**Hand-over note: adjustable lab pipette, 20 to 200 µL**

The customer equips teaching and diagnostic labs. Technicians pipette all day in gloves and complain of sore thumbs and misread volumes. They want a hand-held, single-channel, air-displacement pipette with a disposable tip, worked with one hand.

- **Quantity and cost:** 50,000 a year, at a factory cost of about €25.
- **Volume:** 20 to 200 µL, within ±2 µL at full setting. It must be readable to 0.5 µL or finer. The service bench must be able to recalibrate it without shifting the reading.
- **Setting:** the whole range in 20 turns or fewer. It must not drift in use, and must survive 0.3 N·m if forced at either end.
- **Thumb:** total travel 25 mm at most. Up to 10 N for the measuring stroke, then a clear step to at least double the force for the final push that clears the last drop. Up to 30 N at the end of that push, and up to 30 N to throw off the tip.
- **Size:** 280 mm long without tip, 60 mm front to back and 28 mm wide, as pipettes hang side by side. Mass 130 g at most.
- **Duty:** 1,000 strokes a day, one million in all.
- **Cleaning:** the outside is wiped with 70% ethanol. Everything near the tip comes off without tools and is autoclaved at 121 °C for 20 minutes.
- **Tip fit (fixed):** the pipette's cone is 4.75 mm at its end and widens 0.07 mm per mm for 10 mm. Tips are 51 mm long, with a 5.2 mm bore at the rim that narrows at the same rate. The cone seats 7 mm deep. The tip's collar is 6.4 to 7.4 mm across and 8 to 11 mm high, and hangs in 5.8 mm rack holes.

One tip ships fitted.

**Design reasoning**

**What the thumb and the dial impose**

Three loads size the parts: 30 N from the thumb, 0.3 N·m on the dial, and the blow when a user lets the button fly back. I put that blow at about 450 N, an estimate still to be tested.

**A 4 mm piston**

Volume is piston area times stroke. A 3 mm piston needs 200 / 7.07 = 28 mm, which breaks the 25 mm travel limit before any final push. A 6 mm piston needs only 7 mm, but then 0.5 µL is 0.018 mm of travel. At 4 mm the area is 12.57 mm² and 16 mm sweeps 201 µL. A screw of 0.8 mm pitch gives 10 µL a turn, so 20 to 200 µL takes 18 turns.

**The upper stop moves, the lower stays**

The dial could move either end of the stroke. If it moved the lower end, the seat and spring for the final push would have to travel with it. So the first stop stays in the handle, and the dial raises or lowers the upper one. The price is a button that sinks 14.4 mm between 200 and 20 µL.

The adjusting screw is hollow and the 3 mm operating rod runs through it. The rod's collar rises against a steel washer in a calibration screw, which is threaded into the thumbwheel. Turning that screw shifts the stop by up to 1.2 mm either way, or 15 µL, and leaves the counter alone. The washer spreads the 450 N over 20 mm² of acetal, 22 MPa. The collar's own flat overlaps the bore by only 3.9 mm², which would mean 115 MPa, more than acetal bears.

**A counter round the screw**

A single linear scale would put 0.5 µL into 0.04 mm, which nobody can read. An electronic display needs a battery and a sealed board, against the cost aim. Number drums on a spindle beside the 8 mm screw would reach 4 + 14.6 = 18.6 mm from the axis. At the side that is past half of the 28 mm width, and at the front it makes the grip 11 mm thicker than drums round the screw do.

So three 14.6 mm drums stand round the screw. A key in the units drum slides in the screw's keyway, and two eight-tooth pinions carry to the tens and hundreds. Fifty ticks on the units drum make 0.2 µL each.

An NBR ring grips the units drum's journal. The gap is 1.25 mm for a 1.5 mm cord, and the drag reaches the screw through the key. The thread's lead angle is about 2°, so spring force can't turn it.

Length also favours nesting. A counter in line with the screw would add 24 mm and end-to-end springs 17 mm. Together they would pass 280 mm.

**Two springs make the step**

The return spring is 0.6 mm wire, 6.8 mm mean diameter, 21 coils: 70,000 × 0.6⁴ / (8 × 6.8³ × 21) = 0.17 N/mm. Compressed 24.7 mm at rest, it gives 4.2 N, then 7.0 N at the first stop.

There the piston head lands on a stop seat, held up by a blow-out spring of 1.27 N/mm preloaded by 8.3 mm, or 10.5 N. With an estimated 0.6 N of seal drag the thumb feels 7.6 N, then 18.1 N. After 5 mm more the seat lands on the tip holder at about 25 N.

**Keeping the air in**

A 4 × 1.5 mm FKM O-ring seals the greased piston. Its gland leaves 1.325 mm, a squeeze of 12%. The seal guide shuts the gland, and both springs press it down with nearly 15 N, so the ring can't shuttle and upset the volume.

**Throwing off the tip**

An ejector sleeve round the whole lower end would have to pass outside the 21 mm connecting nut, so about 24 mm across, and would hide the nut from the fingers. I use a thin steel arm beside the holder, with a small ring at its foot. A rear button drives it 6 mm: 1.7 mm of free travel, then 4.3 mm of push. The tip's 0.04 mm press is gone after 0.04 / 0.07 = 0.6 mm.

The arm's head clips sideways on the ejector rod. A rib in the handle blocks it until the button is held down, so a knock on the arm at rest can't unclip it.

**Ethanol and steam**

Handle, nut, holder and ejector head are PVDF, which stands both ethanol and 121 °C. Aluminium would weigh half as much again for the same walls. The window frame is clear PC. Drums, buttons and the stop seat are acetal, which slides well.

**What 50,000 a year asks of the shapes**

- Plastic pieces are injection moulded, with draft on the deep cores. The cone has no parting line.
- The cost aim decides the metering thread. A turned brass nut in the handle would be one more machined piece, so an unscrewing core moulds the thread, 14.5 mm long, directly in the handle.
- Only the adjusting screw (303 stainless) and its brass guide bush are turned. The bush's flange is also the upper end stop.
- Both rods are cold formed from 304 wire. The 316 piston is cut from wire, then ground and polished.
- The arm is pressed from 0.6 mm sheet and the sleeve is sawn from tube. They are laser-welded.
- Wheel, calibration screw and ejector head are moulded over their metal partners, which saves fasteners.
- The three springs are coiled from stainless wire.

O-rings, washers, shaft circlips and the pinion axle are bought in catalogue sizes.

**Order of assembly**

1. Build the counter in its frame and snap it into the handle.
2. Snap the blue ring on the adjusting screw, run the screw through the counter into its thread, and fit the guide bush from below.
3. Drop in the rod, brake ring and calibration screw.
4. Join piston, springs, stop seat and guide into one unit. Put it with its seal in the holder and clamp the holder with the nut.
5. Press on the button and snap in its cap.
6. Push the ejector up from below, add its spring, washer, ring and button, fit a tip and calibrate.

**Check against the brief**

- **±2 µL at full setting:** to be tested by weighing; 15 µL of trim is available either way.
- **Recalibration without shifting the reading:** met; the tool holds the wheel by two holes while the calibration screw turns.
- **Reading to 0.5 µL:** not met yet. The 0.2 µL ticks are fine enough, but the numerals still have to be marked on the drums.
- **20 turns:** met, 18.
- **No drift:** to be tested. I expect 32 to 40 N·mm of dial torque, and it depends on a rubber ring.
- **0.3 N·m at the ends:** to be tested. With friction of 0.2 the thrust is about 300 / (3.75 × 0.27) = 300 N, or 22 MPa where the bush meets the handle.
- **Thumb travel:** met, 21 mm, and 23 mm with dial and calibration at their upper limits.
- **Thumb forces:** 7.6 N, a step of 2.4 times and 25 N meet the limits by calculation; seal drag is to be tested.
- **One hand, in gloves:** to be tried by technicians. The dial's 40 N·mm is 4.4 N at the rim of its 18 mm wheel.
- **Tip ejection:** to be tested. The spring gives 5 N and the tip perhaps 20 N.
- **Size:** met, 253 mm at the worst setting, 52.2 mm deep, 23.6 mm wide, against 280, 60 and 28 mm.
- **Mass:** met, estimated at 110 g of the 130 g allowed.
- **One million strokes:** to be tested. The return spring peaks at 8 × 7.9 × 6.8 / (π × 0.6³) = 630 MPa before curvature.
- **Ethanol:** to be tested on the PC window.
- **Autoclaving:** holder, nut and ejector arm come off by hand, so that part is met. The FKM seal stays deep in the holder, so its life in steam is to be tested, as is the cone's size after repeated cycles.
- **Tip fit:** met; cone and tip follow the given sizes. The collar is 6.4 to 7.1 mm across and 9.7 mm high, and the 5.5 mm below it enters the 5.8 mm rack holes.
- **€25:** not costed. The moulded thread, overmoulded joints and cold-formed rods serve it.

Some trade-offs and open points remain. The handle can't be autoclaved. If the grease is wiped off, seal drag may rise to about 1.7 N against 4.2 N of spring, so the return slows; the cleaning instructions must call for fresh grease. The keyway cuts across the metering thread, so its edges have 120° bevels down to the thread's root. The ejector pushes the tip 4.3 mm of its 7 mm seat, and the loosened tip must fall the rest. If trials show that it can hang, the ejector needs a longer stroke.

design.py (build123d, millimetres) builds the pieces and their assembly, and ends with product, the parts list, where each made piece names the folder of its shop programs. Its other words: bodies: what moves as one, the first standing still; joins: how the copies of a body hold; joints: a tree, each at 0 in the pose drawn; flexible: thin and springy; stops: copies that meet at the end of a range; couples: gears, screws, belts and cables; followers: pushed along until they touch; springs: their two ends; order: each copy with the way it comes from, and how far; show: about six seconds of the product at work; stands: false if it is held, hung or bolted down; pushed: stays until it is moved on; seat: steadied by a rider; yearly: how many are made in a year; spec: the ratings, loads, sizes and flows of such a product. Part 1 of 2:

FILE: design.py
"""Adjustable air-displacement micropipette, 20 to 200 uL, set to 200 uL with a tip on."""
from functools import cache
from math import acos, cos, pi, radians, sin, tan

from build123d import *


DRAFT = 0.55
LEAN = tan(radians(DRAFT))
BASE = (Align.CENTER, Align.CENTER, Align.MIN)

# Metering: a 4 mm piston sweeps 10 uL for each turn of a screw with a special pitch of 0.8
PISTON_D, PISTON_L, PISTON_END_D, PISTON_END_L = 4, 59, 4.1, 5.4
SCREW_D, PITCH, TURNS, SPARE_TURNS = 8, 0.8, 20, 1
STROKE, OVERRUN, BLOW_OUT = TURNS * PITCH, SPARE_TURNS * PITCH, 5
ROD_D, ROD_L = 3, 107.5
KNURL_L, PRESS, LATCH_PLAY = 8, 0.08, 0.25

# Standard faces "tip 200" and "tip cone 200"
TIP_L, TIP_BORE, TIP_RIM, TIP_KNEE, TIP_NECK = 51, 5.2, 7.1, 19, 34.5
CONE_D, CONE_L, CONE_TAPER, CONE_SEAT = 4.75, 10, 0.07, 7

# Handle, heights from its underside. Its skin is four bands, each blended from
# control rows: height, reach to the front, reach to the rear, fall to the rear
GRIP = [(0, 10.7, 21.5), (30, 11, 23.1), (62, 11.65, 25.8), (72, 11.8, 25.8)]
SHOULDER = [GRIP[-1], (84, 12, 25.8), (85.2, 12.1, 25), (86, 12.2, 11.8)]
HOOK = [SHOULDER[-1], (91, 12.8, 11.8, 0.12), (95.2, 17, 11.8, 0.15), (96, 26.4, 11.8, 0.12)]
LIP = [HOOK[-1], (102, 26.2, 11.6)]
TOP_LINE = [(-27, 101.1), (-12, 98.1), (-2, 96.5), (6, 95.7), (9.5, 94.7), (12, 92.8)]
CREASE = [(-17, 95.2), (-4.5, 94.2), (1.5, 92.8), (6, 89), (7, 85)]
HEAD_R, FLANK_Y = 11.8, 7.5
SILL, LINTEL, WINDOW_W = 63, 86.5, 16.3
PANEL_X, PANEL_Z, PANEL_DEPTH = (-6, 2), (7, 57), 0.5
GROOVES, GROOVE_Z, GROOVE_PITCH, GROOVE_H = 5, 9.4, 10.9, 3.3
SPIGOT_D, SPIGOT_PITCH, SPIGOT_L, NECK_D, NECK_L = 17, 1, 10.5, 16.3, 2.5
DECK, DECK_T, BOSS_END, BOSS_D, RIB_R = 38.5, 2.5, 24, 10.6, 4.6
WHEEL_BORE, SPRING_BORE, SLOT_W = 18.2, 13.6, 6.6
DISPLAY_W, DISPLAY_H = 7, 20
EJECT_X, EJECT_D, EJECT_TRAVEL, EJECT_GAP = 16.5, 9, 6, 1.7
EJECT_DECK, EJECT_DECK_T, GUARD_X, GUARD_Y = 46, 2.5, 14.9, 2.65

# Screw and wheel
SCREW_NECK, SCREW_BORE, COUNTERBORE, TOP_BORE_L, FOOT_BORE_L, TAP_L = 6, 4, 4.5, 24, 8, 6
BUSH_D, BUSH_PITCH, BUSH_L, BUSH_FLANGE_D, BUSH_FLANGE_T, RELIEF_D, RELIEF_L = 5, 0.5, 5, 9, 1, 4.3, 1.5
KEY_W, KEY_R, KEY_L, KEYWAY_L, BEVEL_R, BEVEL_ANGLE = 1.5, 2.95, 6.5, 39.7, 3, 120
SQUARE, SQUARE_HOLE, SQUARE_L, TANG_L = 2.3, 2.5, 32, 4
RING_D, RING_H = 7.6, 5.5
WHEEL_D, WHEEL_H, WHEEL_RIBS, WHEEL_BAND = 18, 15.5, 32, (5.3, 7.7)
HUB_L, HUB_RECESS, HUB_GROOVE, BRAKE_H = 6, 0.8, (2, 3.5), 1.4
CAL_D, CAL_PITCH, CAL_THREAD, CAL_H, CAL_NOSE, CAL_NOSE_L, CAL_RANGE = 10, 0.75, 5.8, 8.3, 7.5, 3.7, 1.2
COLLAR_D, COLLAR_H, STOP_WASHER_D, STOP_LIP, WASHER_BORE, WASHER_T = 4.3, 2, 6, 0.8, 3.2, 0.5
BUTTON_D, BUTTON_H, BUTTON_FLUTES, CAP_H = 23.5, 8.3, 16, 3.8
CAP_SKIRT, CAP_SKIRT_L, BEAD, BARB_W = 19.4, 1.8, 0.4, 3

# Counter: 20-tooth drums and 8-tooth carry pinions
MODULE, DRUM_TEETH, PINION_TEETH, BACKLASH = 0.6, 20, 8, 0.06
DRUM_D, DRUM_BORE, BAND, LAYER, LOCK_R = 14.6, 8.2, 3, 1.2, 6.4
AXLE_D, AXLE_L, AXLE_HOLE, AXLE_FLOOR = 1.5, 20, 1.55, 1
JOURNAL_D, FRICTION_GLAND_D, FRICTION_GLAND_H = 9.8, 12.3, 2
AXLE_X, DIGIT, DRUM_PITCH, PINION_H = MODULE * (DRUM_TEETH + PINION_TEETH) / 2, 36, BAND + 3 * LAYER, 3 * LAYER - 0.2
FRAME_D, FRAME_FLOOR, FRAME_H, FRAME_BORE, COVER_SPIGOT, CATCH_W, CATCH_DROP = 18, 3, 21.9, 15, 2.3, 3, 1.2
TONGUE_L, TONGUE_ANGLE = 12, 56
EYE_W, EYE_Z = CATCH_W + 0.3, (FRAME_H - COVER_SPIGOT - 0.2, FRAME_H - CATCH_DROP + 0.15)

# Lower end, heights from the end of the cone
CUP_Z, CUP_D, CUP_BORE, FLANGE_D, FLANGE_T, PILOT_L = 88, 14.2, 10.9, 15.6, 2, 1.2
CUP_FLOOR, GLAND_D, GLAND_H, MOUTH_D = 91.5, 6.65, 1.6, 2.2
GUIDE_T, GUIDE_HUB, GUIDE_H, END_COIL = 1.5, 2.5, 20, 0.6
NUT_D, NUT_H, NUT_LIP, NUT_FLUTES = 21, 12.7, 2.5, 16
NUT_THREAD_Z = (NUT_LIP + 1, NUT_H - 1.5)  # counterbored above, so that the flange is clamped before the thread ends
SEAT_T, SEAT_SKIRT, HEAD_H, HEAD_POCKET, HEAD_ROOF = 1.2, 5.5, 7.8, 0.9, 1.5

# Ejector
ARM_T, ARM_ANGLE, ARM_KNEE, ARM_BENDS, ARM_R, ARM_TAPER, ARM_LEGS = 0.6, 30, 88.5, (18, 14), 4.4, 22.5, 7
SLEEVE_D, SLEEVE_T, SLEEVE_H, STEM_W, STEM_DEPTH, STEM_L, SOCKET_L = 7.5, 0.75, 6.5, 3.6, 3.2, 11, 7
CLIP_WEB, CLIP_BACK, KNOB_L, CLIP_NECK, CLIP_NECK_L, NOTCH, NOTCH_L = 1.2, 1.5, 4.5, 2.45, 1.4, 0.8, 2
CLIP_H = SOCKET_L + CLIP_WEB + KNOB_L + CLIP_NECK_L - 0.15
CLIP_REACH, THUMB_H, THUMB_STEM, THUMB_HOLE = 5.7, 19, 16.3, 16
CIRCLIP_GROOVE, CIRCLIP_T = 2.8, 0.4

# Heights above the end of the tip
HOLDER_Z, HANDLE_Z, WHEEL_Z, BUTTON_Z, CLIP_Z, THUMB_Z = TIP_L - CONE_SEAT, 163.5, 242.5, 283, 160, 243
SPIGOT_Z, ARM_Z, FRAME_Z = HANDLE_Z - SPIGOT_L, TIP_L + EJECT_GAP + SLEEVE_H, HANDLE_Z + DECK
SCREW_Z, DRUM_Z = HANDLE_Z + BOSS_END - OVERRUN, FRAME_Z + FRAME_FLOOR
SEAT_Z = SPIGOT_Z + PILOT_L + BLOW_OUT
HEAD_Z = SEAT_Z + SEAT_T + STROKE
ROD_Z, CAL_Z, GUIDE_Z = HEAD_Z + HEAD_H, WHEEL_Z + HUB_L + CAL_RANGE, HOLDER_Z + CUP_FLOOR
STOP_Z, PISTON_Z, EJECT_ROD_Z = CAL_Z + STOP_LIP, ROD_Z - HEAD_ROOF - PISTON_L, CLIP_Z + SOCKET_L + CLIP_WEB
CIRCLIP_Z = (HANDLE_Z + EJECT_DECK - EJECT_DECK_T - CIRCLIP_T, THUMB_Z - CIRCLIP_T)
WASHER_Z, COVER_T = CIRCLIP_Z[1] - WASHER_T, WHEEL_Z - STROKE - OVERRUN - FRAME_Z - FRAME_H
BARREL_L, SCREW_L = WHEEL_Z - RING_H - SCREW_Z, WHEEL_Z + HUB_L - SCREW_Z
THREAD_L = FRAME_Z - SCREW_Z + STROKE + OVERRUN + 2 * PITCH  # only what enters the handle's thread
HOLDER_L, ARM_L, EJECT_ROD_L = SPIGOT_Z - HOLDER_Z, CLIP_Z + SOCKET_L - ARM_Z, THUMB_Z + THUMB_HOLE - EJECT_ROD_Z

# Springs: wire, outside, active coils, free length, fitted length
RETURN_SPRING = (0.6, 7.4, 21, 64, HEAD_Z + HEAD_POCKET - GUIDE_Z - GUIDE_HUB)
BLOW_OUT_SPRING = (0.9, 10, 6, 25, SEAT_Z - SEAT_SKIRT - GUIDE_Z - GUIDE_T)  # wound the other hand
EJECTOR_SPRING = (0.5, 4.6, 22, 45, WASHER_Z - HANDLE_Z - EJECT_DECK)
# O-rings: bore, cord; the first two run greased
PISTON_SEAL, FRICTION_RING, BRAKE_RING = (4, 1.5), (9.5, 1.5), (7.5, 1)


def outline(*corners, plane=Plane.XZ):
    """A sketch through corners (u, v), or (u, v, radius) where it is rounded."""
    with BuildSketch(plane) as sketch:
        Polygon(*[c[:2] for c in corners], align=None)
        for u, v, radius in (c for c in corners if len(c) > 2):
            fillet(sketch.vertices().sort_by_distance((u, v, 0))[0], radius)
    return sketch.sketch


def drafted(d, z0, z1, x=0):
    """A round core or boss of diameter d at z0 that narrows toward z1."""
    plane = Plane((x, 0, z0), z_dir=(0, 0, 1 if z1 > z0 else -1))
    return Solid.make_cone(d / 2, d / 2 - LEAN * abs(z1 - z0), abs(z1 - z0), plane)


def wedge(x0, x1, width, z0, z1):
    """A rectangular core or rib, of these sizes at z0, that narrows toward z1."""
    less = 2 * LEAN * abs(z1 - z0)
    ends = [Pos((x0 + x1) / 2, 0, z) * Wire.make_rect(x1 - x0 - s, width - s) for z, s in ((z0, 0), (z1, less))]
    return Solid.make_loft(ends, ruled=True)


def egg(z, front, rear, fall=0, half=None):
    """Control points of a section's quarters: widest at the piston's axis, round on a short reach, fuller on a long one."""
    half = half or min(front, rear, HEAD_R)
    quarters = [[(0, y), (k * x, y), (x, k * y), (x, 0)]
                for x in (rear, -front) for k in [0.66 if abs(x) > 18 else 0.55] for y in (half, -half)]
    return [[(x, y, z - fall * (x + front)) for x, y in quarter] for quarter in quarters]


def blend(*bands):
    """The solid inside bands of egg sections."""
    skin = [Face.make_bezier_surface([egg(*row)[k] for row in band]) for band in bands for k in range(4)]
    ends = [Face(Wire([Edge.make_bezier(*quarter) for quarter in egg(*row)])) for row in (bands[0][0], bands[-1][-1])]
    return Solid(Shell(skin + ends)).fix()


@cache
def handle_outside():
    """The handle before its cores."""
    grip = blend(GRIP)
    with BuildPart() as body:
        add(blend(GRIP, SHOULDER, HOOK, LIP))
        with BuildSketch(Plane.XZ):  # the top falls from the hook to the rear
            with BuildLine():
                Spline(*TOP_LINE)
                Polyline(TOP_LINE[-1], (TOP_LINE[-1][0], 110), (TOP_LINE[0][0], 110), TOP_LINE[0])
            make_face()
        extrude(amount=15, both=True, mode=Mode.SUBTRACT)
        fillet([e for e in body.faces().filter_by(GeomType.EXTRUSION).edges() if abs(e.center().Y) > 1], 0.8)
        fillet(body.faces().sort_by(Axis.Z)[0].edges(), 0.4)
        with BuildPart(mode=Mode.PRIVATE) as hollows:  # on the near side: flank, cheek, wheel window, name panel and grip grooves
            flank = outline((-14, SILL - 1), (-FLANK_Y, SILL + 1, 0.8), (-FLANK_Y, LINTEL - 2.5, 3), (-10.6, LINTEL + 0.5, 1.5),
                            (-12.2, 97), (-14, 97), plane=Plane.YZ)
            extrude(flank, amount=30, both=True)
            add(cheek())
            with BuildSketch(Plane.XZ), Locations((0, (SILL + LINTEL) / 2)):
                RectangleRounded(WINDOW_W - 0.2, LINTEL - SILL - 0.2, 2.5)
            extrude(amount=14, taper=-1)
            panel = outline(*[(PANEL_X[i], PANEL_Z[k]) for i, k in ((0, 0), (1, 0), (1, 1), (0, 1))], plane=Plane.XZ.offset(8))
            add(extrude(panel, amount=5, taper=-25, mode=Mode.PRIVATE) - Pos(0, PANEL_DEPTH) * grip)
            for k in range(GROOVES):
                add(groove(GROOVE_Z + k * GROOVE_PITCH))
        add([hollows.part, hollows.part.mirror(Plane.XZ)], mode=Mode.SUBTRACT)
        revolve(outline((0, 0), (NECK_D / 2, 0), (NECK_D / 2, -NECK_L + 0.3), (SPIGOT_D / 2, -NECK_L), (SPIGOT_D / 2, 0.5 - SPIGOT_L),
                        (SPIGOT_D / 2 - 0.5, -SPIGOT_L), (0, -SPIGOT_L)))
    return body.part


def cheek():
    """A shallow scoop under a crease that sweeps from the hook down to the window's rear corner."""
    with BuildSketch(Plane.XZ.offset(6)) as side:
        with BuildLine():
            Spline(*CREASE)
            Polyline(CREASE[-1], (CREASE[0][0], CREASE[-1][1]), CREASE[0])
        make_face()
    floor = blend([(84, 22, 12.4, 0, 12.1), (97, 28, 10.6, 0, 10.7)])
    return Solid.extrude(side.sketch.face(), (0, -8, 0.3)) - floor


def groove(z):
    """A grip groove with sloped walls, along an arc that dips under the handle's side and runs out at both ends."""
    skin = Edge.make_bezier(*egg(z, GRIP[0][1] + 0.013 * z, GRIP[0][2] + 0.06 * z)[1])
    path = Edge.make_three_point_arc(*[skin @ along + (0, depth, 0) for along, depth in ((0.14, -0.2), (0.5, 0.8), (0.88, -0.4))])
    floor, rim = GROOVE_H / 2 - 0.4, GROOVE_H / 2 + 1.2
    across = Plane(path @ 0, x_dir=path @ 0 - path.arc_center, z_dir=path % 0)
    return Solid.sweep(outline((0, -floor), (2, -rim), (2, rim), (0, floor), plane=across).face(), path)


@cache
def handle_upper_core():
    """Room for counter, wheel and ejector button, and the tray of the hook."""
    top, stop = 104, WASHER_Z - EJECT_TRAVEL - HANDLE_Z
    with BuildPart() as core:
        add(drafted(WHEEL_BORE + 2 * LEAN * (top - DECK), top, DECK))
        add(drafted(SLOT_W + 2 * LEAN * (top - DECK), top, DECK, AXLE_X))
        add(wedge(0, EJECT_X - 1, SLOT_W + 1.4, top, EJECT_DECK))
        add(drafted(EJECT_D + 0.8, top, EJECT_DECK, EJECT_X))
        with Locations((EJECT_X, 0)), PolarLocations(0, 3, -90, 270):  # ribs that stop the ejector's washer
            add(wedge(2.5, 6, 1.8, EJECT_DECK, stop), mode=Mode.SUBTRACT)
        add(drafted(ROD_D + 0.3, EJECT_DECK, EJECT_DECK - EJECT_DECK_T, EJECT_X))
        tray = blend([(89, 24.2, 5, 0, 9), (top, 24.5, 5, 0, 9.3)])
        side = outline((-26, 99), (-15, 95.5, 12), (-7, 89.5), (6, 89.5), (6, top), (-26, top), plane=Plane.XZ.offset(12))
        add(tray & Solid.extrude(side.face(), (0, 24, 0)))
    return core.part


def guard_rib(top):
    """It stands beside the ejector's head, which can be unclipped only while the button is held down."""
    end = CLIP_Z + CLIP_H - EJECT_TRAVEL - HANDLE_Z + 0.3
    rib = wedge(GUARD_Y - LEAN * (top - end), 10, 2.4, top, end)
    lead_in = outline((0, end - 1), (GUARD_Y + 1.5, end - 1), (GUARD_Y - 0.5, end + 2), (0, end + 2))
    return Pos(GUARD_X, 0) * Rot(0, 0, -90) * (rib - Solid.extrude(lead_in.face().translate((0, -2, 0)), (0, 4, 0)))


@cache
def handle_lower_core():
    """Room for the piston's springs and the ejector's head, and the screw's thread."""
    roof, high, floor = DECK - DECK_T, SILL - 2.5, EJECT_DECK - EJECT_DECK_T
    with BuildPart() as pocket:  # it leaves a wall round each of the other rooms
        add(blend(*[[(z, 5, 20.2 - LEAN * z, 0, 9 - LEAN * z) for z in band] for band in ((0, floor), (floor, high))]))
        add([drafted(SPRING_BORE + 4.2, high, 0), drafted(WHEEL_BORE + 3.4, high, roof), drafted(SLOT_W + 2.8, high, roof, AXLE_X),
             wedge(0, 24, SLOT_W + 3.2, high, floor), wedge(GUARD_X - 0.6, 24, 24, high, floor)], mode=Mode.SUBTRACT)
        split(bisect_by=Plane.YZ.offset(6.5).rotated((0, DRAFT, 0)))
        add(guard_rib(high), mode=Mode.SUBTRACT)
    with BuildPart() as core:
        add(drafted(SPRING_BORE, -SPIGOT_L, roof))
        add(drafted(BOSS_D, roof, BOSS_END), mode=Mode.SUBTRACT)
        with PolarLocations(0, 4):  # ribs whose ends carry the stop seat; its skirt can't enter between them
            add(wedge(RIB_R, 8, 2, roof, SEAT_Z + SEAT_T - HANDLE_Z), mode=Mode.SUBTRACT)
        Cylinder(SCREW_D / 2, DECK, align=BASE)
        add(pocket.part)
    return core.part


def display_window():
    """The flared opening at the front through which the drums are read."""
    ends = [Pos(0, 0, reach) * Wire.make_rect(DISPLAY_H + tall, DISPLAY_W + wide) for reach, tall, wide in ((7, 0, -1.5), (13, 0.2, 2.5))]
    return Pos(0, 0, DECK + FRAME_H + LATCH_PLAY - DISPLAY_H / 2) * Rot(0, -90, 0) * Solid.make_loft(ends, ruled=True)


def make_handle():
    with BuildPart() as handle:
        add(handle_outside())
        for room in (handle_upper_core(), handle_lower_core(), display_window()):
            add(room, mode=Mode.SUBTRACT)
    return handle.part


def make_adjusting_screw():
    """A fine thread, a smooth barrel, a neck for the blue ring, and a grooved and knurled head that the wheel is moulded on."""
    r, neck, head = SCREW_D / 2, SCREW_NECK / 2, BARREL_L + RING_H
    bore, wide, (low, high) = SCREW_BORE / 2, COUNTERBORE / 2, [head + z for z in HUB_GROOVE]
    with BuildPart() as screw:
        revolve(outline((BUSH_D / 2, 0), (r - 0.6, 0), (r, 0.6), (r, BARREL_L), (neck, BARREL_L), (neck, head), (r, head),
                        (r, low), (neck, low), (neck, high), (r, high), (r, SCREW_L),
                        (wide, SCREW_L), (wide, SCREW_L - TOP_BORE_L), (bore, SCREW_L - TOP_BORE_L - 0.1),  # room for the rod's collar
                        (bore, FOOT_BORE_L + 0.1), (wide, FOOT_BORE_L), (wide, TAP_L), (BUSH_D / 2, TAP_L)))  # tapped for the bush
        with BuildSketch(Plane.XZ.offset(-KEY_R)):  # keyway for the units drum
            SlotOverall(2 * KEYWAY_L, KEY_W, rotation=90)
        extrude(amount=-3, mode=Mode.SUBTRACT)
        # Its edges are bevelled down to the thread's root, so that the cut threads end in ramps and don't scrape
        run, half = KEYWAY_L - KEY_W / 2, 1.5 * tan(radians(BEVEL_ANGLE / 2))
        extrude(outline((0, BEVEL_R), (half, BEVEL_R + 1.5), (-half, BEVEL_R + 1.5), plane=Plane.XY), run, (0, 0, 1), mode=Mode.SUBTRACT)
        add(Solid.make_cone(0, half, 1.5, Plane((0, BEVEL_R, run), z_dir=(0, 1, 0))), mode=Mode.SUBTRACT)
    return screw.part


def make_guide_bush():
    """Its square hole lets the button turn the screw, and takes the key that screws it in and out; its flange ends the screw's travel."""
    r, flange, relief = BUSH_D / 2, BUSH_FLANGE_D / 2, RELIEF_D / 2
    with BuildPart() as bush:
        revolve(outline((0, -BUSH_FLANGE_T), (flange, -BUSH_FLANGE_T), (flange, 0), (relief, 0), (relief, RELIEF_L), (r, RELIEF_L),
                        (r, BUSH_L - 0.35), (r - 0.35, BUSH_L), (0, BUSH_L)))
        with BuildSketch():
            Rectangle(SQUARE_HOLE, SQUARE_HOLE)
        extrude(amount=BUSH_L, both=True, mode=Mode.SUBTRACT)
    return bush.part


def make_blue_ring():
    r, bore, height = RING_D / 2, SCREW_NECK / 2 + 0.05, RING_H - 0.1
    with BuildPart() as ring:
        revolve(outline((bore, 0), (r, 0, 0.3), (r, height, 0.3), (bore, height)))
        with Locations((0, r)):  # slit, to spring over the barrel
            Box(1, r, height, align=BASE, mode=Mode.SUBTRACT)
    return ring.part


def make_thumbwheel():
    """Ribbed but for a smooth band, and moulded over the screw's head."""
    r, hub, neck, (low, high) = WHEEL_D / 2, SCREW_D / 2, SCREW_NECK / 2, HUB_GROOVE
    thread, gland = WHEEL_H - CAL_THREAD, CAL_NOSE / 2 + 0.8
    with BuildPart() as wheel:
        revolve(outline((7.2, 0), (r - 0.1, 0, 0.3), (r, WHEEL_BAND[0]), (r, WHEEL_BAND[1]), (r - 0.1, WHEEL_H, 0.3),
                        (CAL_D / 2, WHEEL_H), (CAL_D / 2, thread), (gland, thread), (gland, thread - BRAKE_H), (hub, thread - BRAKE_H),
                        (hub, high), (neck, high), (neck, low), (hub, low), (hub, HUB_RECESS),
                        (5.5, HUB_RECESS), (5.6, 7.5, 0.6), (7.1, 7.5, 0.6)))  # cored out
        with PolarLocations(r + 0.1, WHEEL_RIBS, 180 / WHEEL_RIBS):
            add([drafted(1.2, 0, WHEEL_BAND[0]), drafted(1.2, WHEEL_H, WHEEL_BAND[1])], mode=Mode.SUBTRACT)
        with Locations((0, 0, WHEEL_H)), PolarLocations(6.7, 2):  # for the calibration tool
            Hole(0.6, 2)
    return wheel.part


def make_stop_washer():
    """Small washer ISO 7092 M3."""
    return tube(STOP_WASHER_D, WASHER_BORE, WASHER_T)


def make_calibration_screw():
    """A steel washer moulded into its nose is the rod's upper stop."""
    r, nose, bore, rim, mouth = CAL_D / 2, CAL_NOSE / 2, WASHER_BORE / 2, STOP_WASHER_D / 2, COLLAR_D / 2 + 0.3
    with BuildPart() as screw:
        revolve(outline((bore, STOP_LIP + WASHER_T), (rim, STOP_LIP + WASHER_T), (rim, STOP_LIP), (mouth, STOP_LIP), (mouth + 0.1, 0),
                        (nose - 0.2, 0), (nose, 0.3), (nose, CAL_NOSE_L), (r - 0.4, CAL_NOSE_L), (r, CAL_NOSE_L + 0.4), (r, CAL_H), (bore, CAL_H)))
        with Locations((0, 0, CAL_H)), PolarLocations(3.1, 6):
            Hole(0.6, 2)
    return screw.part


def make_operating_rod():
    r, stop = ROD_D / 2, STOP_Z - ROD_Z
    with BuildPart() as rod:
        revolve(outline((0, 0), (r - 0.3, 0), (r, 0.3), (r, stop - COLLAR_H), (COLLAR_D / 2, stop - COLLAR_H, 0.2), (COLLAR_D / 2, stop, 0.2),
                        (r, stop), (r, ROD_L - 0.3), (r - 0.3, ROD_L), (0, ROD_L)))
        for start, length in ((0, SQUARE_L), (ROD_L - TANG_L, TANG_L)):  # squares for the bush and for the button
            with BuildSketch(Plane.XY.offset(start)):
                Circle(ROD_D)
                Rectangle(SQUARE, SQUARE, mode=Mode.SUBTRACT)
            extrude(amount=length, mode=Mode.SUBTRACT)
    return rod.part


def make_push_button():
    r, hole, seat, depth = BUTTON_D / 2, (ROD_D - PRESS) / 2, CAP_SKIRT / 2 + 0.03, ROD_Z + ROD_L - BUTTON_Z
    with BuildPart() as button:
        revolve(outline((0, 0), (4.3, 0, 1), (5.9, 3.7, 5), (10, 5.2), (r, 5.2, 0.3), (r, BUTTON_H), (seat, BUTTON_H),
                        (seat, BUTTON_H - 0.4), (seat + BEAD, BUTTON_H - 0.8), (seat + BEAD, BUTTON_H - 1.3), (seat, BUTTON_H - 1.9),
                        (8.4, BUTTON_H - 1.9), (5, 5, 2), (4, 2.5), (3, 2.5), (2.9, depth + 1.4, 0.4), (0, depth + 1.4)))
        Cylinder(hole, depth - TANG_L, align=BASE, mode=Mode.SUBTRACT)
        with BuildSketch():  # the rod's square
            Circle(hole)
            Rectangle(SQUARE - PRESS, SQUARE - PRESS, mode=Mode.INTERSECT)
        extrude(amount=depth, mode=Mode.SUBTRACT)
        with PolarLocations(r + 0.25, BUTTON_FLUTES, 4):
            Cylinder(0.7, BUTTON_H, align=BASE, mode=Mode.SUBTRACT)
    return button.part


def make_button_cap():
    r, skirt, wall = BUTTON_D / 2, CAP_SKIRT / 2, 1.6
    with BuildPart() as cap:
        revolve(outline((0, CAP_H), (8.8, CAP_H, 4), (r, 0.8, 1), (r, 0), (skirt, 0), (skirt, -0.4), (skirt + BEAD, -0.8), (skirt + BEAD, -1.1),
                        (skirt - 0.1, -CAP_SKIRT_L), (skirt - 1, -CAP_SKIRT_L), (skirt - 1.1, CAP_H - wall, 2), (0, CAP_H - wall)))
        with BuildSketch():  # the bead stands only as two barbs, so that skirt and button spring oval under a thumb
            Circle(r)
            Circle(skirt, mode=Mode.SUBTRACT)
            Rectangle(BARB_W, BUTTON_D, mode=Mode.SUBTRACT)
        extrude(amount=-CAP_SKIRT_L, mode=Mode.SUBTRACT)
    return cap.part


def tooth(count, tip):
    """One involute tooth along +X, out to the radius tip."""
    pitch = MODULE * count / 2
    base, root = pitch * cos(radians(20)), pitch - 1.25 * MODULE
    involute = lambda r: tan(acos(min(base / r, 1))) - acos(min(base / r, 1))
    half = lambda r: (pi * MODULE / 2 - BACKLASH) / (2 * pitch) + involute(pitch) - involute(r)
    flank = [(r * cos(half(r)), r * sin(half(r))) for r in (root - 0.2, base, (base + tip) / 2, tip)]
    with BuildSketch() as sketch:
        with BuildLine():
            Polyline((flank[0][0], 0), *flank[:2])
            ThreePointArc(*flank[1:])
            RadiusArc(flank[3], (tip, 0), tip)
            mirror(about=Plane.XZ)
        make_face()
    return sketch.sketch


def drum(driven, carries):
    """A number drum: a gear below if a pinion drives it, else a key and a journal; above, if it carries, two teeth flush with a locking rim."""
    root, band, one = MODULE * (DRUM_TEETH / 2 - 1.25), LAYER * driven, tooth(DRUM_TEETH, LOCK_R)
    rim, journal = band + BAND, FRAME_FLOOR - 0.2
    with BuildPart() as part:
        Cylinder(root, rim + 2 * LAYER * carries, align=BASE)
        with Locations((0, 0, band)):
            Cylinder(DRUM_D / 2, BAND, align=BASE)
        if driven:
            with BuildSketch(), PolarLocations(0, DRUM_TEETH, DIGIT / 4):
                add(one)
            extrude(amount=LAYER)
        else:  # the friction ring grips this journal all round and holds the setting
            revolve(outline((0, 0), (JOURNAL_D / 2, 0), (JOURNAL_D / 2, 0.3 - journal), (JOURNAL_D / 2 - 0.15, -journal), (0, -journal)))
        if carries:
            with BuildSketch(Plane.XY.offset(rim)):
                Circle(LOCK_R)
                Polygon((0, 0), *[Vector(DRUM_D, 0).rotate(Axis.Z, a * DIGIT / 4) for a in (1, 3)], align=None, mode=Mode.SUBTRACT)
            extrude(amount=LAYER - 0.2)
            with BuildSketch(Plane.XY.offset(rim)), PolarLocations(0, 2, DIGIT / 4, DIGIT):
                add(one)
            extrude(amount=2 * LAYER - 0.2)
        Hole(DRUM_BORE / 2, 10)
        with Locations((0, 0, band)), PolarLocations(DRUM_D / 2, 10):  # a tick for each digit
            Box(0.4, 0.4, 1.8, align=BASE, mode=Mode.SUBTRACT)
        if not driven:
            with PolarLocations(DRUM_D / 2, 50):  # a tick for each 0.2 uL
                Box(0.4, 0.3, 1, align=BASE, mode=Mode.SUBTRACT)
            half, top = KEY_W / 2 - 0.05, KEY_L - journal  # the key is pointed, to find its keyway
            key = outline((-half, -journal), (half, -journal), (half, top - 0.8), (0.2, top), (-0.2, top), (-half, top - 0.8),
                          plane=Plane.XZ.offset(-KEY_R - 0.1))
            extrude(key, 1.3, (0, 1, 0))
    return part.part


def make_units_drum():
    return drum(driven=False, carries=True)


def make_tens_drum():
    return drum(driven=True, carries=True)


def make_hundreds_drum():
    return drum(driven=True, carries=False)


def make_carry_pinion():
    """Every other tooth reaches down to the drum's locking rim."""
    one = tooth(PINION_TEETH, MODULE * (PINION_TEETH / 2 + 1))
    with BuildPart() as pinion:
        Cylinder(MODULE * (PINION_TEETH / 2 - 1.25), PINION_H, align=BASE)
        for start, angle in ((0, 45), (LAYER, 0)):
            with BuildSketch(Plane.XY.offset(start)), PolarLocations(0, PINION_TEETH // 2, angle):
                add(one)
            extrude(amount=PINION_H - start)
        Hole(AXLE_D / 2 + 0.05, PINION_H)
    return pinion.part


def frame_openings():
    """Room for the pinions at the rear, and the slits that make the window a springy tongue."""
    slit = wedge(-10, -6, 1.25, FRAME_H, FRAME_H - TONGUE_L)
    return [wedge(5.5, 14, SLOT_W + 0.8, FRAME_H, FRAME_FLOOR), *[Rot(0, 0, way * TONGUE_ANGLE / 2) * slit for way in (1, -1)]]


def make_counter_frame():
    """A clear cup, open at the rear, whose front is the window and whose floor holds the friction ring."""
    r, bore, bearing = FRAME_D / 2, FRAME_BORE / 2, JOURNAL_D / 2 + 0.1
    with BuildPart() as frame:
        with Locations((AXLE_X, 0)):  # a lug that keys the frame in the handle
            Cylinder(SLOT_W / 2 - 0.1, FRAME_FLOOR, align=BASE)
        revolve(outline((bearing, 0), (r, 0), (r + LEAN * FRAME_H, FRAME_H), (bore + LEAN * FRAME_H, FRAME_H),
                        (bore, FRAME_FLOOR, 0.15), (bearing, FRAME_FLOOR)))
        add(frame_openings(), mode=Mode.SUBTRACT)
        with Locations((0, 0, FRAME_FLOOR)):
            Hole(FRICTION_GLAND_D / 2, FRICTION_GLAND_H)
        with Locations((AXLE_X, 0, FRAME_FLOOR)):  # blind, as is the cover's hole, so that the axle is captive
            Hole(AXLE_HOLE / 2, FRAME_FLOOR - AXLE_FLOOR)
        barb = Pos(-r, 0, FRAME_H) * outline((0.5, -2.7), (-0.1, -2.7), (-0.75, -0.5), (-0.75, 0), (0.5, 0))
        extrude(barb, amount=CATCH_W / 2, both=True)  # catches under the top of the display window, and is pressed back through it
        with Locations((0, 0, EYE_Z[0])):  # eyes for the cover's catches
            Box(EYE_W, 2 * WHEEL_BORE, EYE_Z[1] - EYE_Z[0], align=BASE, mode=Mode.SUBTRACT)
        with Locations((-r, 0)):  # the index that the fine ticks are read against
            Box(0.6, 0.4, FRAME_FLOOR + 1.5, align=BASE, mode=Mode.SUBTRACT)
    return frame.part


def make_counter_cover():
    """It stops the wheel one turn below zero."""
    r, plug, bore = FRAME_D / 2 + 0.2, FRAME_BORE / 2 + 0.1, DRUM_BORE / 2
    barb = Pos(plug, 0) * outline((-0.5, -COVER_SPIGOT), (-0.15, -COVER_SPIGOT), (0.45, -CATCH_DROP - 0.2), (0.45, -CATCH_DROP), (-0.5, -CATCH_DROP))
    catch = extrude(barb, amount=CATCH_W / 2, both=True)
    with BuildPart() as cover:
        revolve(outline((bore, -COVER_SPIGOT), (plug, -COVER_SPIGOT), (plug, 0), (r, 0), (r, COVER_T),
                        (bore + 1.6, COVER_T), (bore + 1.5, 0, 0.5), (bore, 0)))
        with PolarLocations(0, 2, 90):  # two catches, each under a notch in the flange
            add(wedge(plug - 0.15, r + 1, CATCH_W + 0.1, COVER_T, -CATCH_DROP), mode=Mode.SUBTRACT)
            add(catch)
        with Locations((AXLE_X, 0, -COVER_SPIGOT)):
            Cylinder(SLOT_W / 2 - 0.1, COVER_SPIGOT + COVER_T, align=BASE)
            Cylinder(AXLE_HOLE / 2, AXLE_FLOOR + AXLE_L + 0.3 - FRAME_H + COVER_SPIGOT, align=BASE, mode=Mode.SUBTRACT)
        with Locations((-plug, 0, -COVER_SPIGOT)):  # room for the frame's tongue to spring back
            Box(2.6, FRAME_D, COVER_SPIGOT, align=BASE, mode=Mode.SUBTRACT)
    return cover.part


def make_piston():
    """Ground, and chamfered to enter the seal; its top end is left unground and knurled for the head."""
    r, end, ground = PISTON_D / 2, PISTON_END_D / 2, PISTON_L - PISTON_END_L
    with BuildPart() as piston:
        revolve(outline((0, 0), (r - 0.4, 0), (r, 0.4), (r, ground), (end, ground), (end, PISTON_L - 0.4), (end - 0.4, PISTON_L), (0, PISTON_L)))
    return piston.part


def make_piston_head():
    """Its skirt lands on the stop seat at the first stop; its pocket grips the return spring's end coil."""
    pocket, hole, roof = (RETURN_SPRING[1] - PRESS) / 2, (PISTON_END_D - PRESS) / 2, HEAD_H - HEAD_ROOF
    with BuildPart() as head:
        revolve(outline((pocket, HEAD_POCKET - END_COIL), (pocket + 0.15, 0), (RIB_R, 0), (RIB_R - 0.1, HEAD_H, 1.5), (0, HEAD_H),
                        (0, roof), (hole, roof), (hole, HEAD_POCKET), (pocket, HEAD_POCKET)))
    return head.part


def make_stop_seat():
    """The first stop: the blow-out spring holds it up against ribs in the handle."""
    r, skirt, bore = SPRING_BORE / 2 - 0.25, CUP_BORE / 2 - 0.25, RETURN_SPRING[1] / 2 + 0.2
    with BuildPart() as seat:
        revolve(outline((bore + 0.1, -SEAT_SKIRT), (skirt - 0.1, -SEAT_SKIRT), (skirt, 0), (r, 0), (r, SEAT_T), (bore, SEAT_T)))
    return seat.part


def make_seal_guide():
    """It shuts the seal's gland, and both springs stand on it. Its sleeve keeps the return spring straight and off the piston, and grips
    the lower end coil, so that piston, springs, stop seat and guide come out as one."""
    r, hub, bore = CUP_BORE / 2 - 0.25, BLOW_OUT_SPRING[1] / 2 - BLOW_OUT_SPRING[0] - 0.15, PISTON_D / 2 + 0.1
    grip, land = (RETURN_SPRING[1] + PRESS) / 2 - RETURN_SPRING[0], GUIDE_HUB + END_COIL
    with BuildPart() as guide:
        revolve(outline((bore + LEAN * GUIDE_H, 0), (r, 0), (r, GUIDE_T), (hub, GUIDE_T), (hub - 0.1, GUIDE_HUB), (grip, GUIDE_HUB), (grip, land),
                        (grip - 0.2, land + 0.6), (grip - 0.35, GUIDE_H, 0.3), (bore + 0.1, GUIDE_H), (bore, GUIDE_H - 0.3)))
    return guide.part


def make_tip_holder():
    flange, top, gland = HOLDER_L - FLANGE_T, HOLDER_L + PILOT_L, CUP_FLOOR - GLAND_H
    chamber = PISTON_Z - STROKE - BLOW_OUT - 2 - HOLDER_Z
    with BuildPart() as holder:
        revolve(outline(
            (MOUTH_D / 2, 0), (CONE_D / 2, 0, 0.2), ((CONE_D + CONE_TAPER * CONE_L) / 2, CONE_L),  # tip cone 200
            (2.9, 17), (3.75, CUP_Z - 0.6, 2.5), (CUP_D / 2 - 0.4, CUP_Z + 0.4, 1.2), (CUP_D / 2, flange),
            (FLANGE_D / 2, flange), (FLANGE_D / 2, HOLDER_L), (SPRING_BORE / 2 - 0.1, HOLDER_L), (SPRING_BORE / 2 - 0.2, top),
            (CUP_BORE / 2 + 0.1, top), (CUP_BORE / 2 - 0.1, CUP_FLOOR), (GLAND_D / 2, CUP_FLOOR), (GLAND_D / 2, gland),  # cup and gland
            (2.2 + LEAN * (gland - chamber), gland), (2.2, chamber), (1.2, 8)))  # piston chamber and air passage
    return holder.part


def make_connecting_nut():
    r, bore, room = NUT_D / 2, CUP_D / 2 + 0.1, FLANGE_D / 2 + 0.15
    thread, (low, high) = SPIGOT_D / 2, NUT_THREAD_Z
    with BuildPart() as nut:
        revolve(outline((bore, 0), (r - 1.5, 0, 0.5), (r - 0.1, 2.6, 0.5), (r, NUT_H, 0.3), (thread + 0.3, NUT_H), (thread + 0.2, high + 0.2),
                        (thread, high), (thread, low), (room + 0.05, low), (room, NUT_LIP), (bore + 0.05, NUT_LIP)))
        with PolarLocations(r + 0.9, NUT_FLUTES, 180 / NUT_FLUTES):
            add(drafted(3.2, 0, NUT_H + 1), mode=Mode.SUBTRACT)
    return nut.part


def make_tip():
    """Standard tip 200."""
    mouth, rim, collar = TIP_BORE / 2, TIP_RIM / 2, TIP_L - CONE_L
    seal = mouth - CONE_TAPER * CONE_L / 2
    with BuildPart() as tip:
        revolve(outline((0.25, 0), (0.55, 0), (1.75, TIP_KNEE), (2.45, TIP_NECK), (2.75, collar + 0.3), (3.2, collar + 0.3), (3.3, TIP_L - 1),
                        (rim, TIP_L - 0.8), (rim, TIP_L), (mouth, TIP_L), (seal, collar), (2, TIP_NECK), (1.35, TIP_KNEE)))
    return tip.part


def make_ejector_button():
    r, hole = EJECT_D / 2, (ROD_D - PRESS) / 2
    with BuildPart() as button:
        add(drafted(EJECT_D + 0.1, THUMB_STEM, 0))
        add(wedge(-r, 0, SLOT_W + 0.6, THUMB_STEM, 0))  # runs in the handle's slot, so that the button can't turn
        with BuildSketch(Plane.XY.offset(THUMB_STEM)):
            with Locations((1, 0)):
                Ellipse(6, 5.3)
            with Locations((-r - 2, 0)):
                Rectangle(4, 12, mode=Mode.SUBTRACT)
        extrude(amount=3, taper=3)
        with BuildSketch(Plane.XZ):
            with BuildLine():
                ThreePointArc((-5, THUMB_H), (2, THUMB_H - 0.4), (7.5, THUMB_H - 2))
                Polyline((7.5, THUMB_H - 2), (7.5, THUMB_H + 2), (-5, THUMB_H + 2), (-5, THUMB_H))
            make_face()
        extrude(amount=6, both=True, mode=Mode.SUBTRACT)
        Cylinder(hole, THUMB_HOLE, align=BASE, mode=Mode.SUBTRACT)
        add(drafted(4.2, 0, THUMB_HOLE - KNURL_L), mode=Mode.SUBTRACT)
    return button.part


def ejector_grooves():
    """Diameter, from and to: the neck for the head and the seats of the two stop rings."""
    seats = [(CIRCLIP_GROOVE, z - EJECT_ROD_Z, z - EJECT_ROD_Z + CIRCLIP_T + 0.1) for z in CIRCLIP_Z]
    return [(CLIP_NECK, KNOB_L, KNOB_L + CLIP_NECK_L), *seats]


def make_ejector_rod():
    """It links the ejector's button to its head."""
    with BuildPart() as rod:
        Cylinder(ROD_D / 2, EJECT_ROD_L, align=BASE)
        chamfer(rod.edges().filter_by(GeomType.CIRCLE), 0.3)
        for d, low, high in ejector_grooves():
            revolve(outline((d / 2, low), (ROD_D, low), (ROD_D, high), (d / 2, high)), mode=Mode.SUBTRACT)
    return rod.part


def ejector_head_outside():
    """The head before the arm's stem is taken out of it; heights from the stem's end."""
    lips, top, slot = CLIP_WEB + KNOB_L + LATCH_PLAY, CLIP_H - SOCKET_L, ROD_D + 0.1
    with BuildPart() as head:
        flange = outline((-CLIP_REACH, -3, 1), (3.8, -4, 3.5), (3.8, 4, 3.5), (-CLIP_REACH, 3, 1), plane=Plane.XY.offset(-SOCKET_L))
        extrude(flange, amount=2.5)
        fillet(head.edges().group_by(Axis.Z)[-1], 0.6)
        add(drafted(5.8, -SOCKET_L, top))
        with Locations((0, 0, CLIP_WEB + CLIP_BACK)):  # a fork whose lips snap sideways round the rod's neck
            Box(slot, 8, lips - CLIP_WEB - CLIP_BACK, align=BASE, mode=Mode.SUBTRACT)
            Box(CLIP_NECK - 0.6, 8, top, align=BASE, mode=Mode.SUBTRACT)
            Cylinder(CLIP_NECK / 2 + 0.03, top, align=BASE, mode=Mode.SUBTRACT)
        with Locations((0, slot / 2, CLIP_WEB)):  # a low wall behind the rod's end lets it out one way only
            Box(slot, 2 * slot, CLIP_BACK, align=BASE, mode=Mode.SUBTRACT)
        add(Rot(0, 0, 90) * wedge(1.35, 5, 8, top, CLIP_WEB), mode=Mode.SUBTRACT)
    return head.part


def arm_in_head():
    """The arm as it stands in the head's mould, its trimmed edges at their upper limit."""
    return Pos(-EJECT_X, 0, -ARM_L) * make_ejector_arm(proud=0.1)


def make_ejector_head():
    """Moulded over the arm's notched stem."""
    return ejector_head_outside() - arm_in_head()


def channel(r, less=0, legs=ARM_LEGS):
    """The arm's U of outside radius r, with its crown at the origin, filled and taken in by less."""
    w, end = r - less, -r - legs
    sides = Wire.make_polygon([(-r, w), (end, w), (end, -w), (-r, -w)], close=False)
    return Face(Wire([Edge.make_three_point_arc((-r, -w), (-less, 0), (-r, w)), *sides.edges()]))


def arm_form(section):
    """section(r) carried along the arm's cranked back, from the sleeve up to the stem."""
    stem_r, slope = STEM_W / 2, radians(ARM_ANGLE)
    back, (upper, lower) = EJECT_X + stem_r, [r * tan(slope / 2) for r in ARM_BENDS]
    foot = ARM_KNEE - (back - ARM_R) / tan(slope)
    at = lambda x, z, r, tilt=0, along=0: Pos(x, 0, z) * Rot(0, tilt, 0) * Pos(0, 0, along) * section(r)
    stem, knee = at(back, ARM_KNEE + upper, stem_r), at(back, ARM_KNEE, stem_r, ARM_ANGLE, -upper)
    shin, ankle = at(ARM_R, foot - lower, ARM_R), at(ARM_R, foot, ARM_R, ARM_ANGLE, lower)
    with BuildPart() as form:
        loft([at(SLEEVE_D / 2, 0, SLEEVE_D / 2), at(ARM_R, ARM_TAPER, ARM_R), shin], ruled=True)
        revolve(shin, Axis((ARM_R + ARM_BENDS[1], 0, foot - lower), (0, 1, 0)), ARM_ANGLE)
        loft([ankle, knee], ruled=True)
        revolve(stem, Axis((back - ARM_BENDS[0], 0, ARM_KNEE + upper), (0, 1, 0)), ARM_ANGLE)
        extrude(stem, ARM_L - ARM_KNEE - upper, (0, 0, 1))
    return form.part


@cache
def make_ejector_arm(proud=0):
    """A pressed channel that widens from the stem to lie along the holder."""
    front, lip = EJECT_X + STEM_W / 2 - STEM_DEPTH - proud, EJECT_X - 0.9
    high, low = [ARM_L - SOCKET_L / 2 + way * (NOTCH_L / 2 - proud) for way in (1, -1)]
    notch = [(front, high), (front + NOTCH, high, 0.3), (front + NOTCH, low, 0.3), (front, low)]  # in both edges, to key the head
    with BuildPart() as arm:
        add(arm_form(channel))
        add(arm_form(lambda r: channel(r, ARM_T)), mode=Mode.SUBTRACT)
        side = outline((-1, 0), (20, 0), (20, ARM_L), (front, ARM_L), *notch, (front, ARM_L - STEM_L), (lip, ARM_L - STEM_L - 1),
                       (lip, ARM_KNEE + 0.7, 15), (2.1, 65.8, 15), (0.3, 1.2, 3))
        extrude(side, amount=6, both=True, mode=Mode.INTERSECT)
    return arm.part


def make_ejector_sleeve():
    return tube(SLEEVE_D, SLEEVE_D - 2 * SLEEVE_T, SLEEVE_H)


def tube(outside, inside, length):
    with BuildPart() as part:
        Cylinder(outside / 2, length, align=BASE)
        Hole(inside / 2, length)
    return part.part


def coil(wire, outside, coils, free, fitted):
    return tube(outside, outside - 2 * wire, fitted)


def make_return_spring():
    return coil(*RETURN_SPRING)


def make_blow_out_spring():
    return coil(*BLOW_OUT_SPRING)


def make_ejector_spring():
    return coil(*EJECTOR_SPRING)


def o_ring(bore, cord):
    return Solid.make_torus((bore + cord) / 2, cord / 2)


def make_stop_ring():
    """Shaft circlip DIN 471 3 x 0.4."""
    with BuildPart() as clip:
        with BuildSketch():
            with Locations((0, 0.15)):
                Circle(2.05)
            with Locations((0, -2.4)):
                Rectangle(4.2, 3)
            Circle(3.3, mode=Mode.INTERSECT)
            Circle(CIRCLIP_GROOVE / 2, mode=Mode.SUBTRACT)
            with Locations((0, -2.4)):
                Rectangle(0.8, 3, mode=Mode.SUBTRACT)
            with Locations((-1.25, -1.95), (1.25, -1.95)):
                Circle(0.5, mode=Mode.SUBTRACT)
        extrude(amount=CIRCLIP_T)
    return clip.part

if __name__ == "__main__":
    up = lambda z, x=0: Location((x, 0, z))
    pinion, stop_ring = make_carry_pinion(), make_stop_ring()
    assembly = Compound(children=[
        up(HANDLE_Z) * make_handle(),  # Handle-1
        up(SCREW_Z) * make_adjusting_screw(),  # Adjusting screw-1
        up(SCREW_Z) * make_guide_bush(),  # Guide bush-1
        up(WHEEL_Z - RING_H) * make_blue_ring(),  # Blue ring-1
        up(WHEEL_Z) * make_thumbwheel(),  # Thumbwheel-1
        up(CAL_Z) * make_calibration_screw(),  # Calibration screw-1
        up(STOP_Z) * make_stop_washer(),  # Stop washer-1
        up(WHEEL_Z + WHEEL_H - CAL_THREAD - BRAKE_H / 2) * o_ring(*BRAKE_RING),  # Brake ring-1
        up(ROD_Z) * make_operating_rod(),  # Operating rod-1
        up(BUTTON_Z) * make_push_button(),  # Push button-1
        up(BUTTON_Z + BUTTON_H) * make_button_cap(),  # Button cap-1
        up(FRAME_Z) * make_counter_frame(),  # Counter frame-1
        up(FRAME_Z + FRAME_H) * make_counter_cover(),  # Counter cover-1
        up(DRUM_Z - FRICTION_GLAND_H / 2) * o_ring(*FRICTION_RING),  # Friction ring-1
        up(FRAME_Z + AXLE_FLOOR, AXLE_X) * Solid.make_cylinder(AXLE_D / 2, AXLE_L),  # Pinion axle-1
        up(DRUM_Z) * make_units_drum(),  # Units drum-1
        up(DRUM_Z + DRUM_PITCH - LAYER) * make_tens_drum(),  # Tens drum-1
        up(DRUM_Z + 2 * DRUM_PITCH - LAYER) * make_hundreds_drum(),  # Hundreds drum-1
        *[up(DRUM_Z + BAND + 0.1 + k * DRUM_PITCH, AXLE_X) * pinion for k in range(2)],  # Carry pinion
        up(PISTON_Z) * make_piston(),  # Piston-1
        up(HEAD_Z) * make_piston_head(),  # Piston head-1
        up(SEAT_Z) * make_stop_seat(),  # Stop seat-1
        up(GUIDE_Z + GUIDE_HUB) * make_return_spring(),  # Return spring-1
        up(GUIDE_Z + GUIDE_T) * make_blow_out_spring(),  # Blow-out spring-1
        up(GUIDE_Z) * make_seal_guide(),  # Seal guide-1
        up(GUIDE_Z - GLAND_H + PISTON_SEAL[1] / 2) * o_ring(*PISTON_SEAL),  # Piston seal-1
        up(HOLDER_Z) * make_tip_holder(),  # Tip holder-1
        up(SPIGOT_Z - FLANGE_T - NUT_LIP) * make_connecting_nut(),  # Connecting nut-1
        up(THUMB_Z, EJECT_X) * make_ejector_button(),  # Ejector button-1
        up(EJECT_ROD_Z, EJECT_X) * make_ejector_rod(),  # Ejector rod-1
        *[Location((EJECT_X, 0, z), (0, 0, -90)) * stop_ring for z in CIRCLIP_Z],  # Stop ring
        up(WASHER_Z, EJECT_X) * tube(7, WASHER_BORE, WASHER_T),  # Ejector washer-1
        up(HANDLE_Z + EJECT_DECK, EJECT_X) * make_ejector_spring(),  # Ejector spring-1
        up(CLIP_Z + SOCKET_L, EJECT_X) * make_ejector_head(),  # Ejector head-1
        up(ARM_Z) * make_ejector_arm(),  # Ejector arm-1
        up(ARM_Z - SLEEVE_H) * make_ejector_sleeve(),  # Ejector sleeve-1
        up(0) * make_tip(),  # Tip-1
    ])


def made(name, material, finish, **more):
    return {name: {"folder": name.lower().replace(" ", "_").replace("-", "_"), "material": material, "finish": finish, **more}}


def thread(male, d, pitch, low, high):
    return [{"male": male, "d": d, "pitch": pitch, "from": [0, 0, low], "to": [0, 0, high]}]


def joint(name, kind, on, at, **more):
    return {"name": name, "type": kind, "on": on, "moves": name, "at": at, "axis": UP, **more}


def put(copies, way=1, travel=30):
    return {"put": [c if c[0] == "@" or c[-1].isdigit() else c + "-1" for c in copies.split(", ")], "from": [0, 0, way], "travel": travel}


def act(name, moves, grip, at, by, curve):
    return {"act": name, "joint": moves, "from": curve[0][0], "to": curve[-1][0], "grip": grip, "at": at, "hold": "Handle-1",
            "by": by, "curve": curve, "source": "worked"}


UP, DARK, WHITE, ACETAL, STEEL = [0, 0, 1], "#3d4252 plastic", "#e4e4e6 plastic", "acetal (POM)", "stainless steel 304"
HANDLE_THREADS = thread(False, SCREW_D, PITCH, BOSS_END, DECK) + thread(True, SPIGOT_D, SPIGOT_PITCH, -SPIGOT_L, -NECK_L)
SCREW_THREADS = thread(True, SCREW_D, PITCH, 0, THREAD_L) + thread(False, BUSH_D, BUSH_PITCH, 0, TAP_L)
NUT_THREAD = thread(False, SPIGOT_D, SPIGOT_PITCH, *NUT_THREAD_Z)
WHEEL_THREAD = thread(False, CAL_D, CAL_PITCH, WHEEL_H - CAL_THREAD, WHEEL_H)
CAL_SCREW_THREAD = thread(True, CAL_D, CAL_PITCH, CAL_NOSE_L, CAL_H)
DIAL, FULL, THUMB_PAD = [-360 * (TURNS + SPARE_TURNS), 360 * SPARE_TURNS], STROKE + BLOW_OUT, [0, 0, BUTTON_Z + BUTTON_H + CAP_H]
FELT = STROKE - 0.1  # the thumb halts as the piston head reaches the stop seat
RESISTS = ["Return spring-1", ["Piston seal-1", "Piston-1"]]

product = {
    "name": "Adjustable micropipette, 20 to 200 uL",
    "yearly": 50000,
    "stands": False,
    "pieces": {
        **made("Handle", "PVDF", DARK, threads=HANDLE_THREADS),
        **made("Adjusting screw", "stainless steel 303", "stainless steel", threads=SCREW_THREADS),
        **made("Guide bush", "brass C360", "brass", threads=thread(True, BUSH_D, BUSH_PITCH, RELIEF_L, BUSH_L)),
        **made("Blue ring", "PA6", "#1e4d9b plastic", flexible=True),
        **made("Thumbwheel", "PBT-GF30", "#2b2928 plastic", threads=WHEEL_THREAD),
        **made("Calibration screw", ACETAL, "black plastic", threads=CAL_SCREW_THREAD),
        **made("Operating rod", STEEL, "stainless steel"),
        **made("Push button", ACETAL, WHITE),
        **made("Button cap", ACETAL, "#d2b41e plastic"),
        **made("Counter frame", "PC", "clear"),
        **made("Counter cover", "PC", DARK),
        **made("Units drum", ACETAL, WHITE),
        **made("Tens drum", ACETAL, WHITE),
        **made("Hundreds drum", ACETAL, WHITE),
        **made("Carry pinion", "PA6", "black plastic"),
        **made("Piston", "stainless steel 316", "stainless steel"),
        **made("Piston head", ACETAL, WHITE),
        **made("Stop seat", ACETAL, WHITE),
        **made("Return spring", STEEL, "stainless steel"),
        **made("Blow-out spring", STEEL, "stainless steel"),
        **made("Seal guide", "PP medical", WHITE),
        **made("Tip holder", "PVDF", WHITE),
        **made("Connecting nut", "PVDF", DARK, threads=NUT_THREAD),
        **made("Ejector button", ACETAL, WHITE),
        **made("Ejector rod", STEEL, "stainless steel"),
        **made("Ejector spring", STEEL, "stainless steel"),
        **made("Ejector head", "PVDF", WHITE),
        **made("Ejector arm", STEEL, "stainless steel"),
        **made("Ejector sleeve", STEEL, "stainless steel"),
        **made("Tip", "PP medical", "clear"),  # a consumable, made in far larger numbers than the pipette
        "Friction ring": {"bought": "ORING 9.5x1.5", "material": "rubber NBR"},
        "Brake ring": {"bought": "ORING 7.5x1", "material": "rubber NBR"},
        "Piston seal": {"bought": "ORING 4x1.5", "material": "rubber FKM"},
        "Pinion axle": {"bought": "ISO2338 1.5x20", "material": STEEL},
        "Stop ring": {"bought": "shaft circlip DIN 471 3 x 0.4, groove 2.8 x 0.5", "material": "stainless spring steel 301",
                      "finish": "stainless steel", "grams": 0.031, "flexible": True},
        "Stop washer": {"bought": "small washer ISO 7092 M3, 3.2 x 6 x 0.5", "material": STEEL, "finish": "stainless steel", "grams": 0.08},
        "Ejector washer": {"bought": "ISO7089 M3", "material": STEEL},
    },
    "bodies": {
        "frame": ["Handle-1"],
        "volume": ["Adjusting screw-1", "Guide bush-1", "Blue ring-1", "Thumbwheel-1", "Calibration screw-1", "Stop washer-1", "Brake ring-1"],
        "plunger": ["Operating rod-1", "Push button-1", "Button cap-1"],
        "piston": ["Piston-1", "Piston head-1"],
        "seat": ["Stop seat-1"],
        "units": ["Units drum-1"], "first carry": ["Carry pinion-1"], "tens": ["Tens drum-1"],
        "second carry": ["Carry pinion-2"], "hundreds": ["Hundreds drum-1"],
        "ejector": ["Ejector button-1", "Ejector rod-1", "Stop ring-1", "Stop ring-2", "Ejector washer-1",
                    "Ejector head-1", "Ejector arm-1", "Ejector sleeve-1"],
        "tip": ["Tip-1"],
    },
    "joins": [
        ["Thumbwheel-1", "Adjusting screw-1", "overmould"], ["Calibration screw-1", "Stop washer-1", "overmould"],
        ["Ejector head-1", "Ejector arm-1", "overmould"],
        ["Push button-1", "Operating rod-1", "press"], ["Piston head-1", "Piston-1", "press"],  # on knurls
        ["Ejector button-1", "Ejector rod-1", "press"],  # on a knurl
        ["Blue ring-1", "Adjusting screw-1", "snap"],
        ["Guide bush-1", "Adjusting screw-1", "glue"],  # screwed home with removable threadlocker
        ["Button cap-1", "Push button-1", "snap"], ["Counter frame-1", "Handle-1", "snap"], ["Counter cover-1", "Counter frame-1", "snap"],
        ["Stop ring-1", "Ejector rod-1", "snap"], ["Stop ring-2", "Ejector rod-1", "snap"], ["Ejector head-1", "Ejector rod-1", "snap"],
        ["Ejector sleeve-1", "Ejector arm-1", "weld"],  # laser, polished flush
    ],
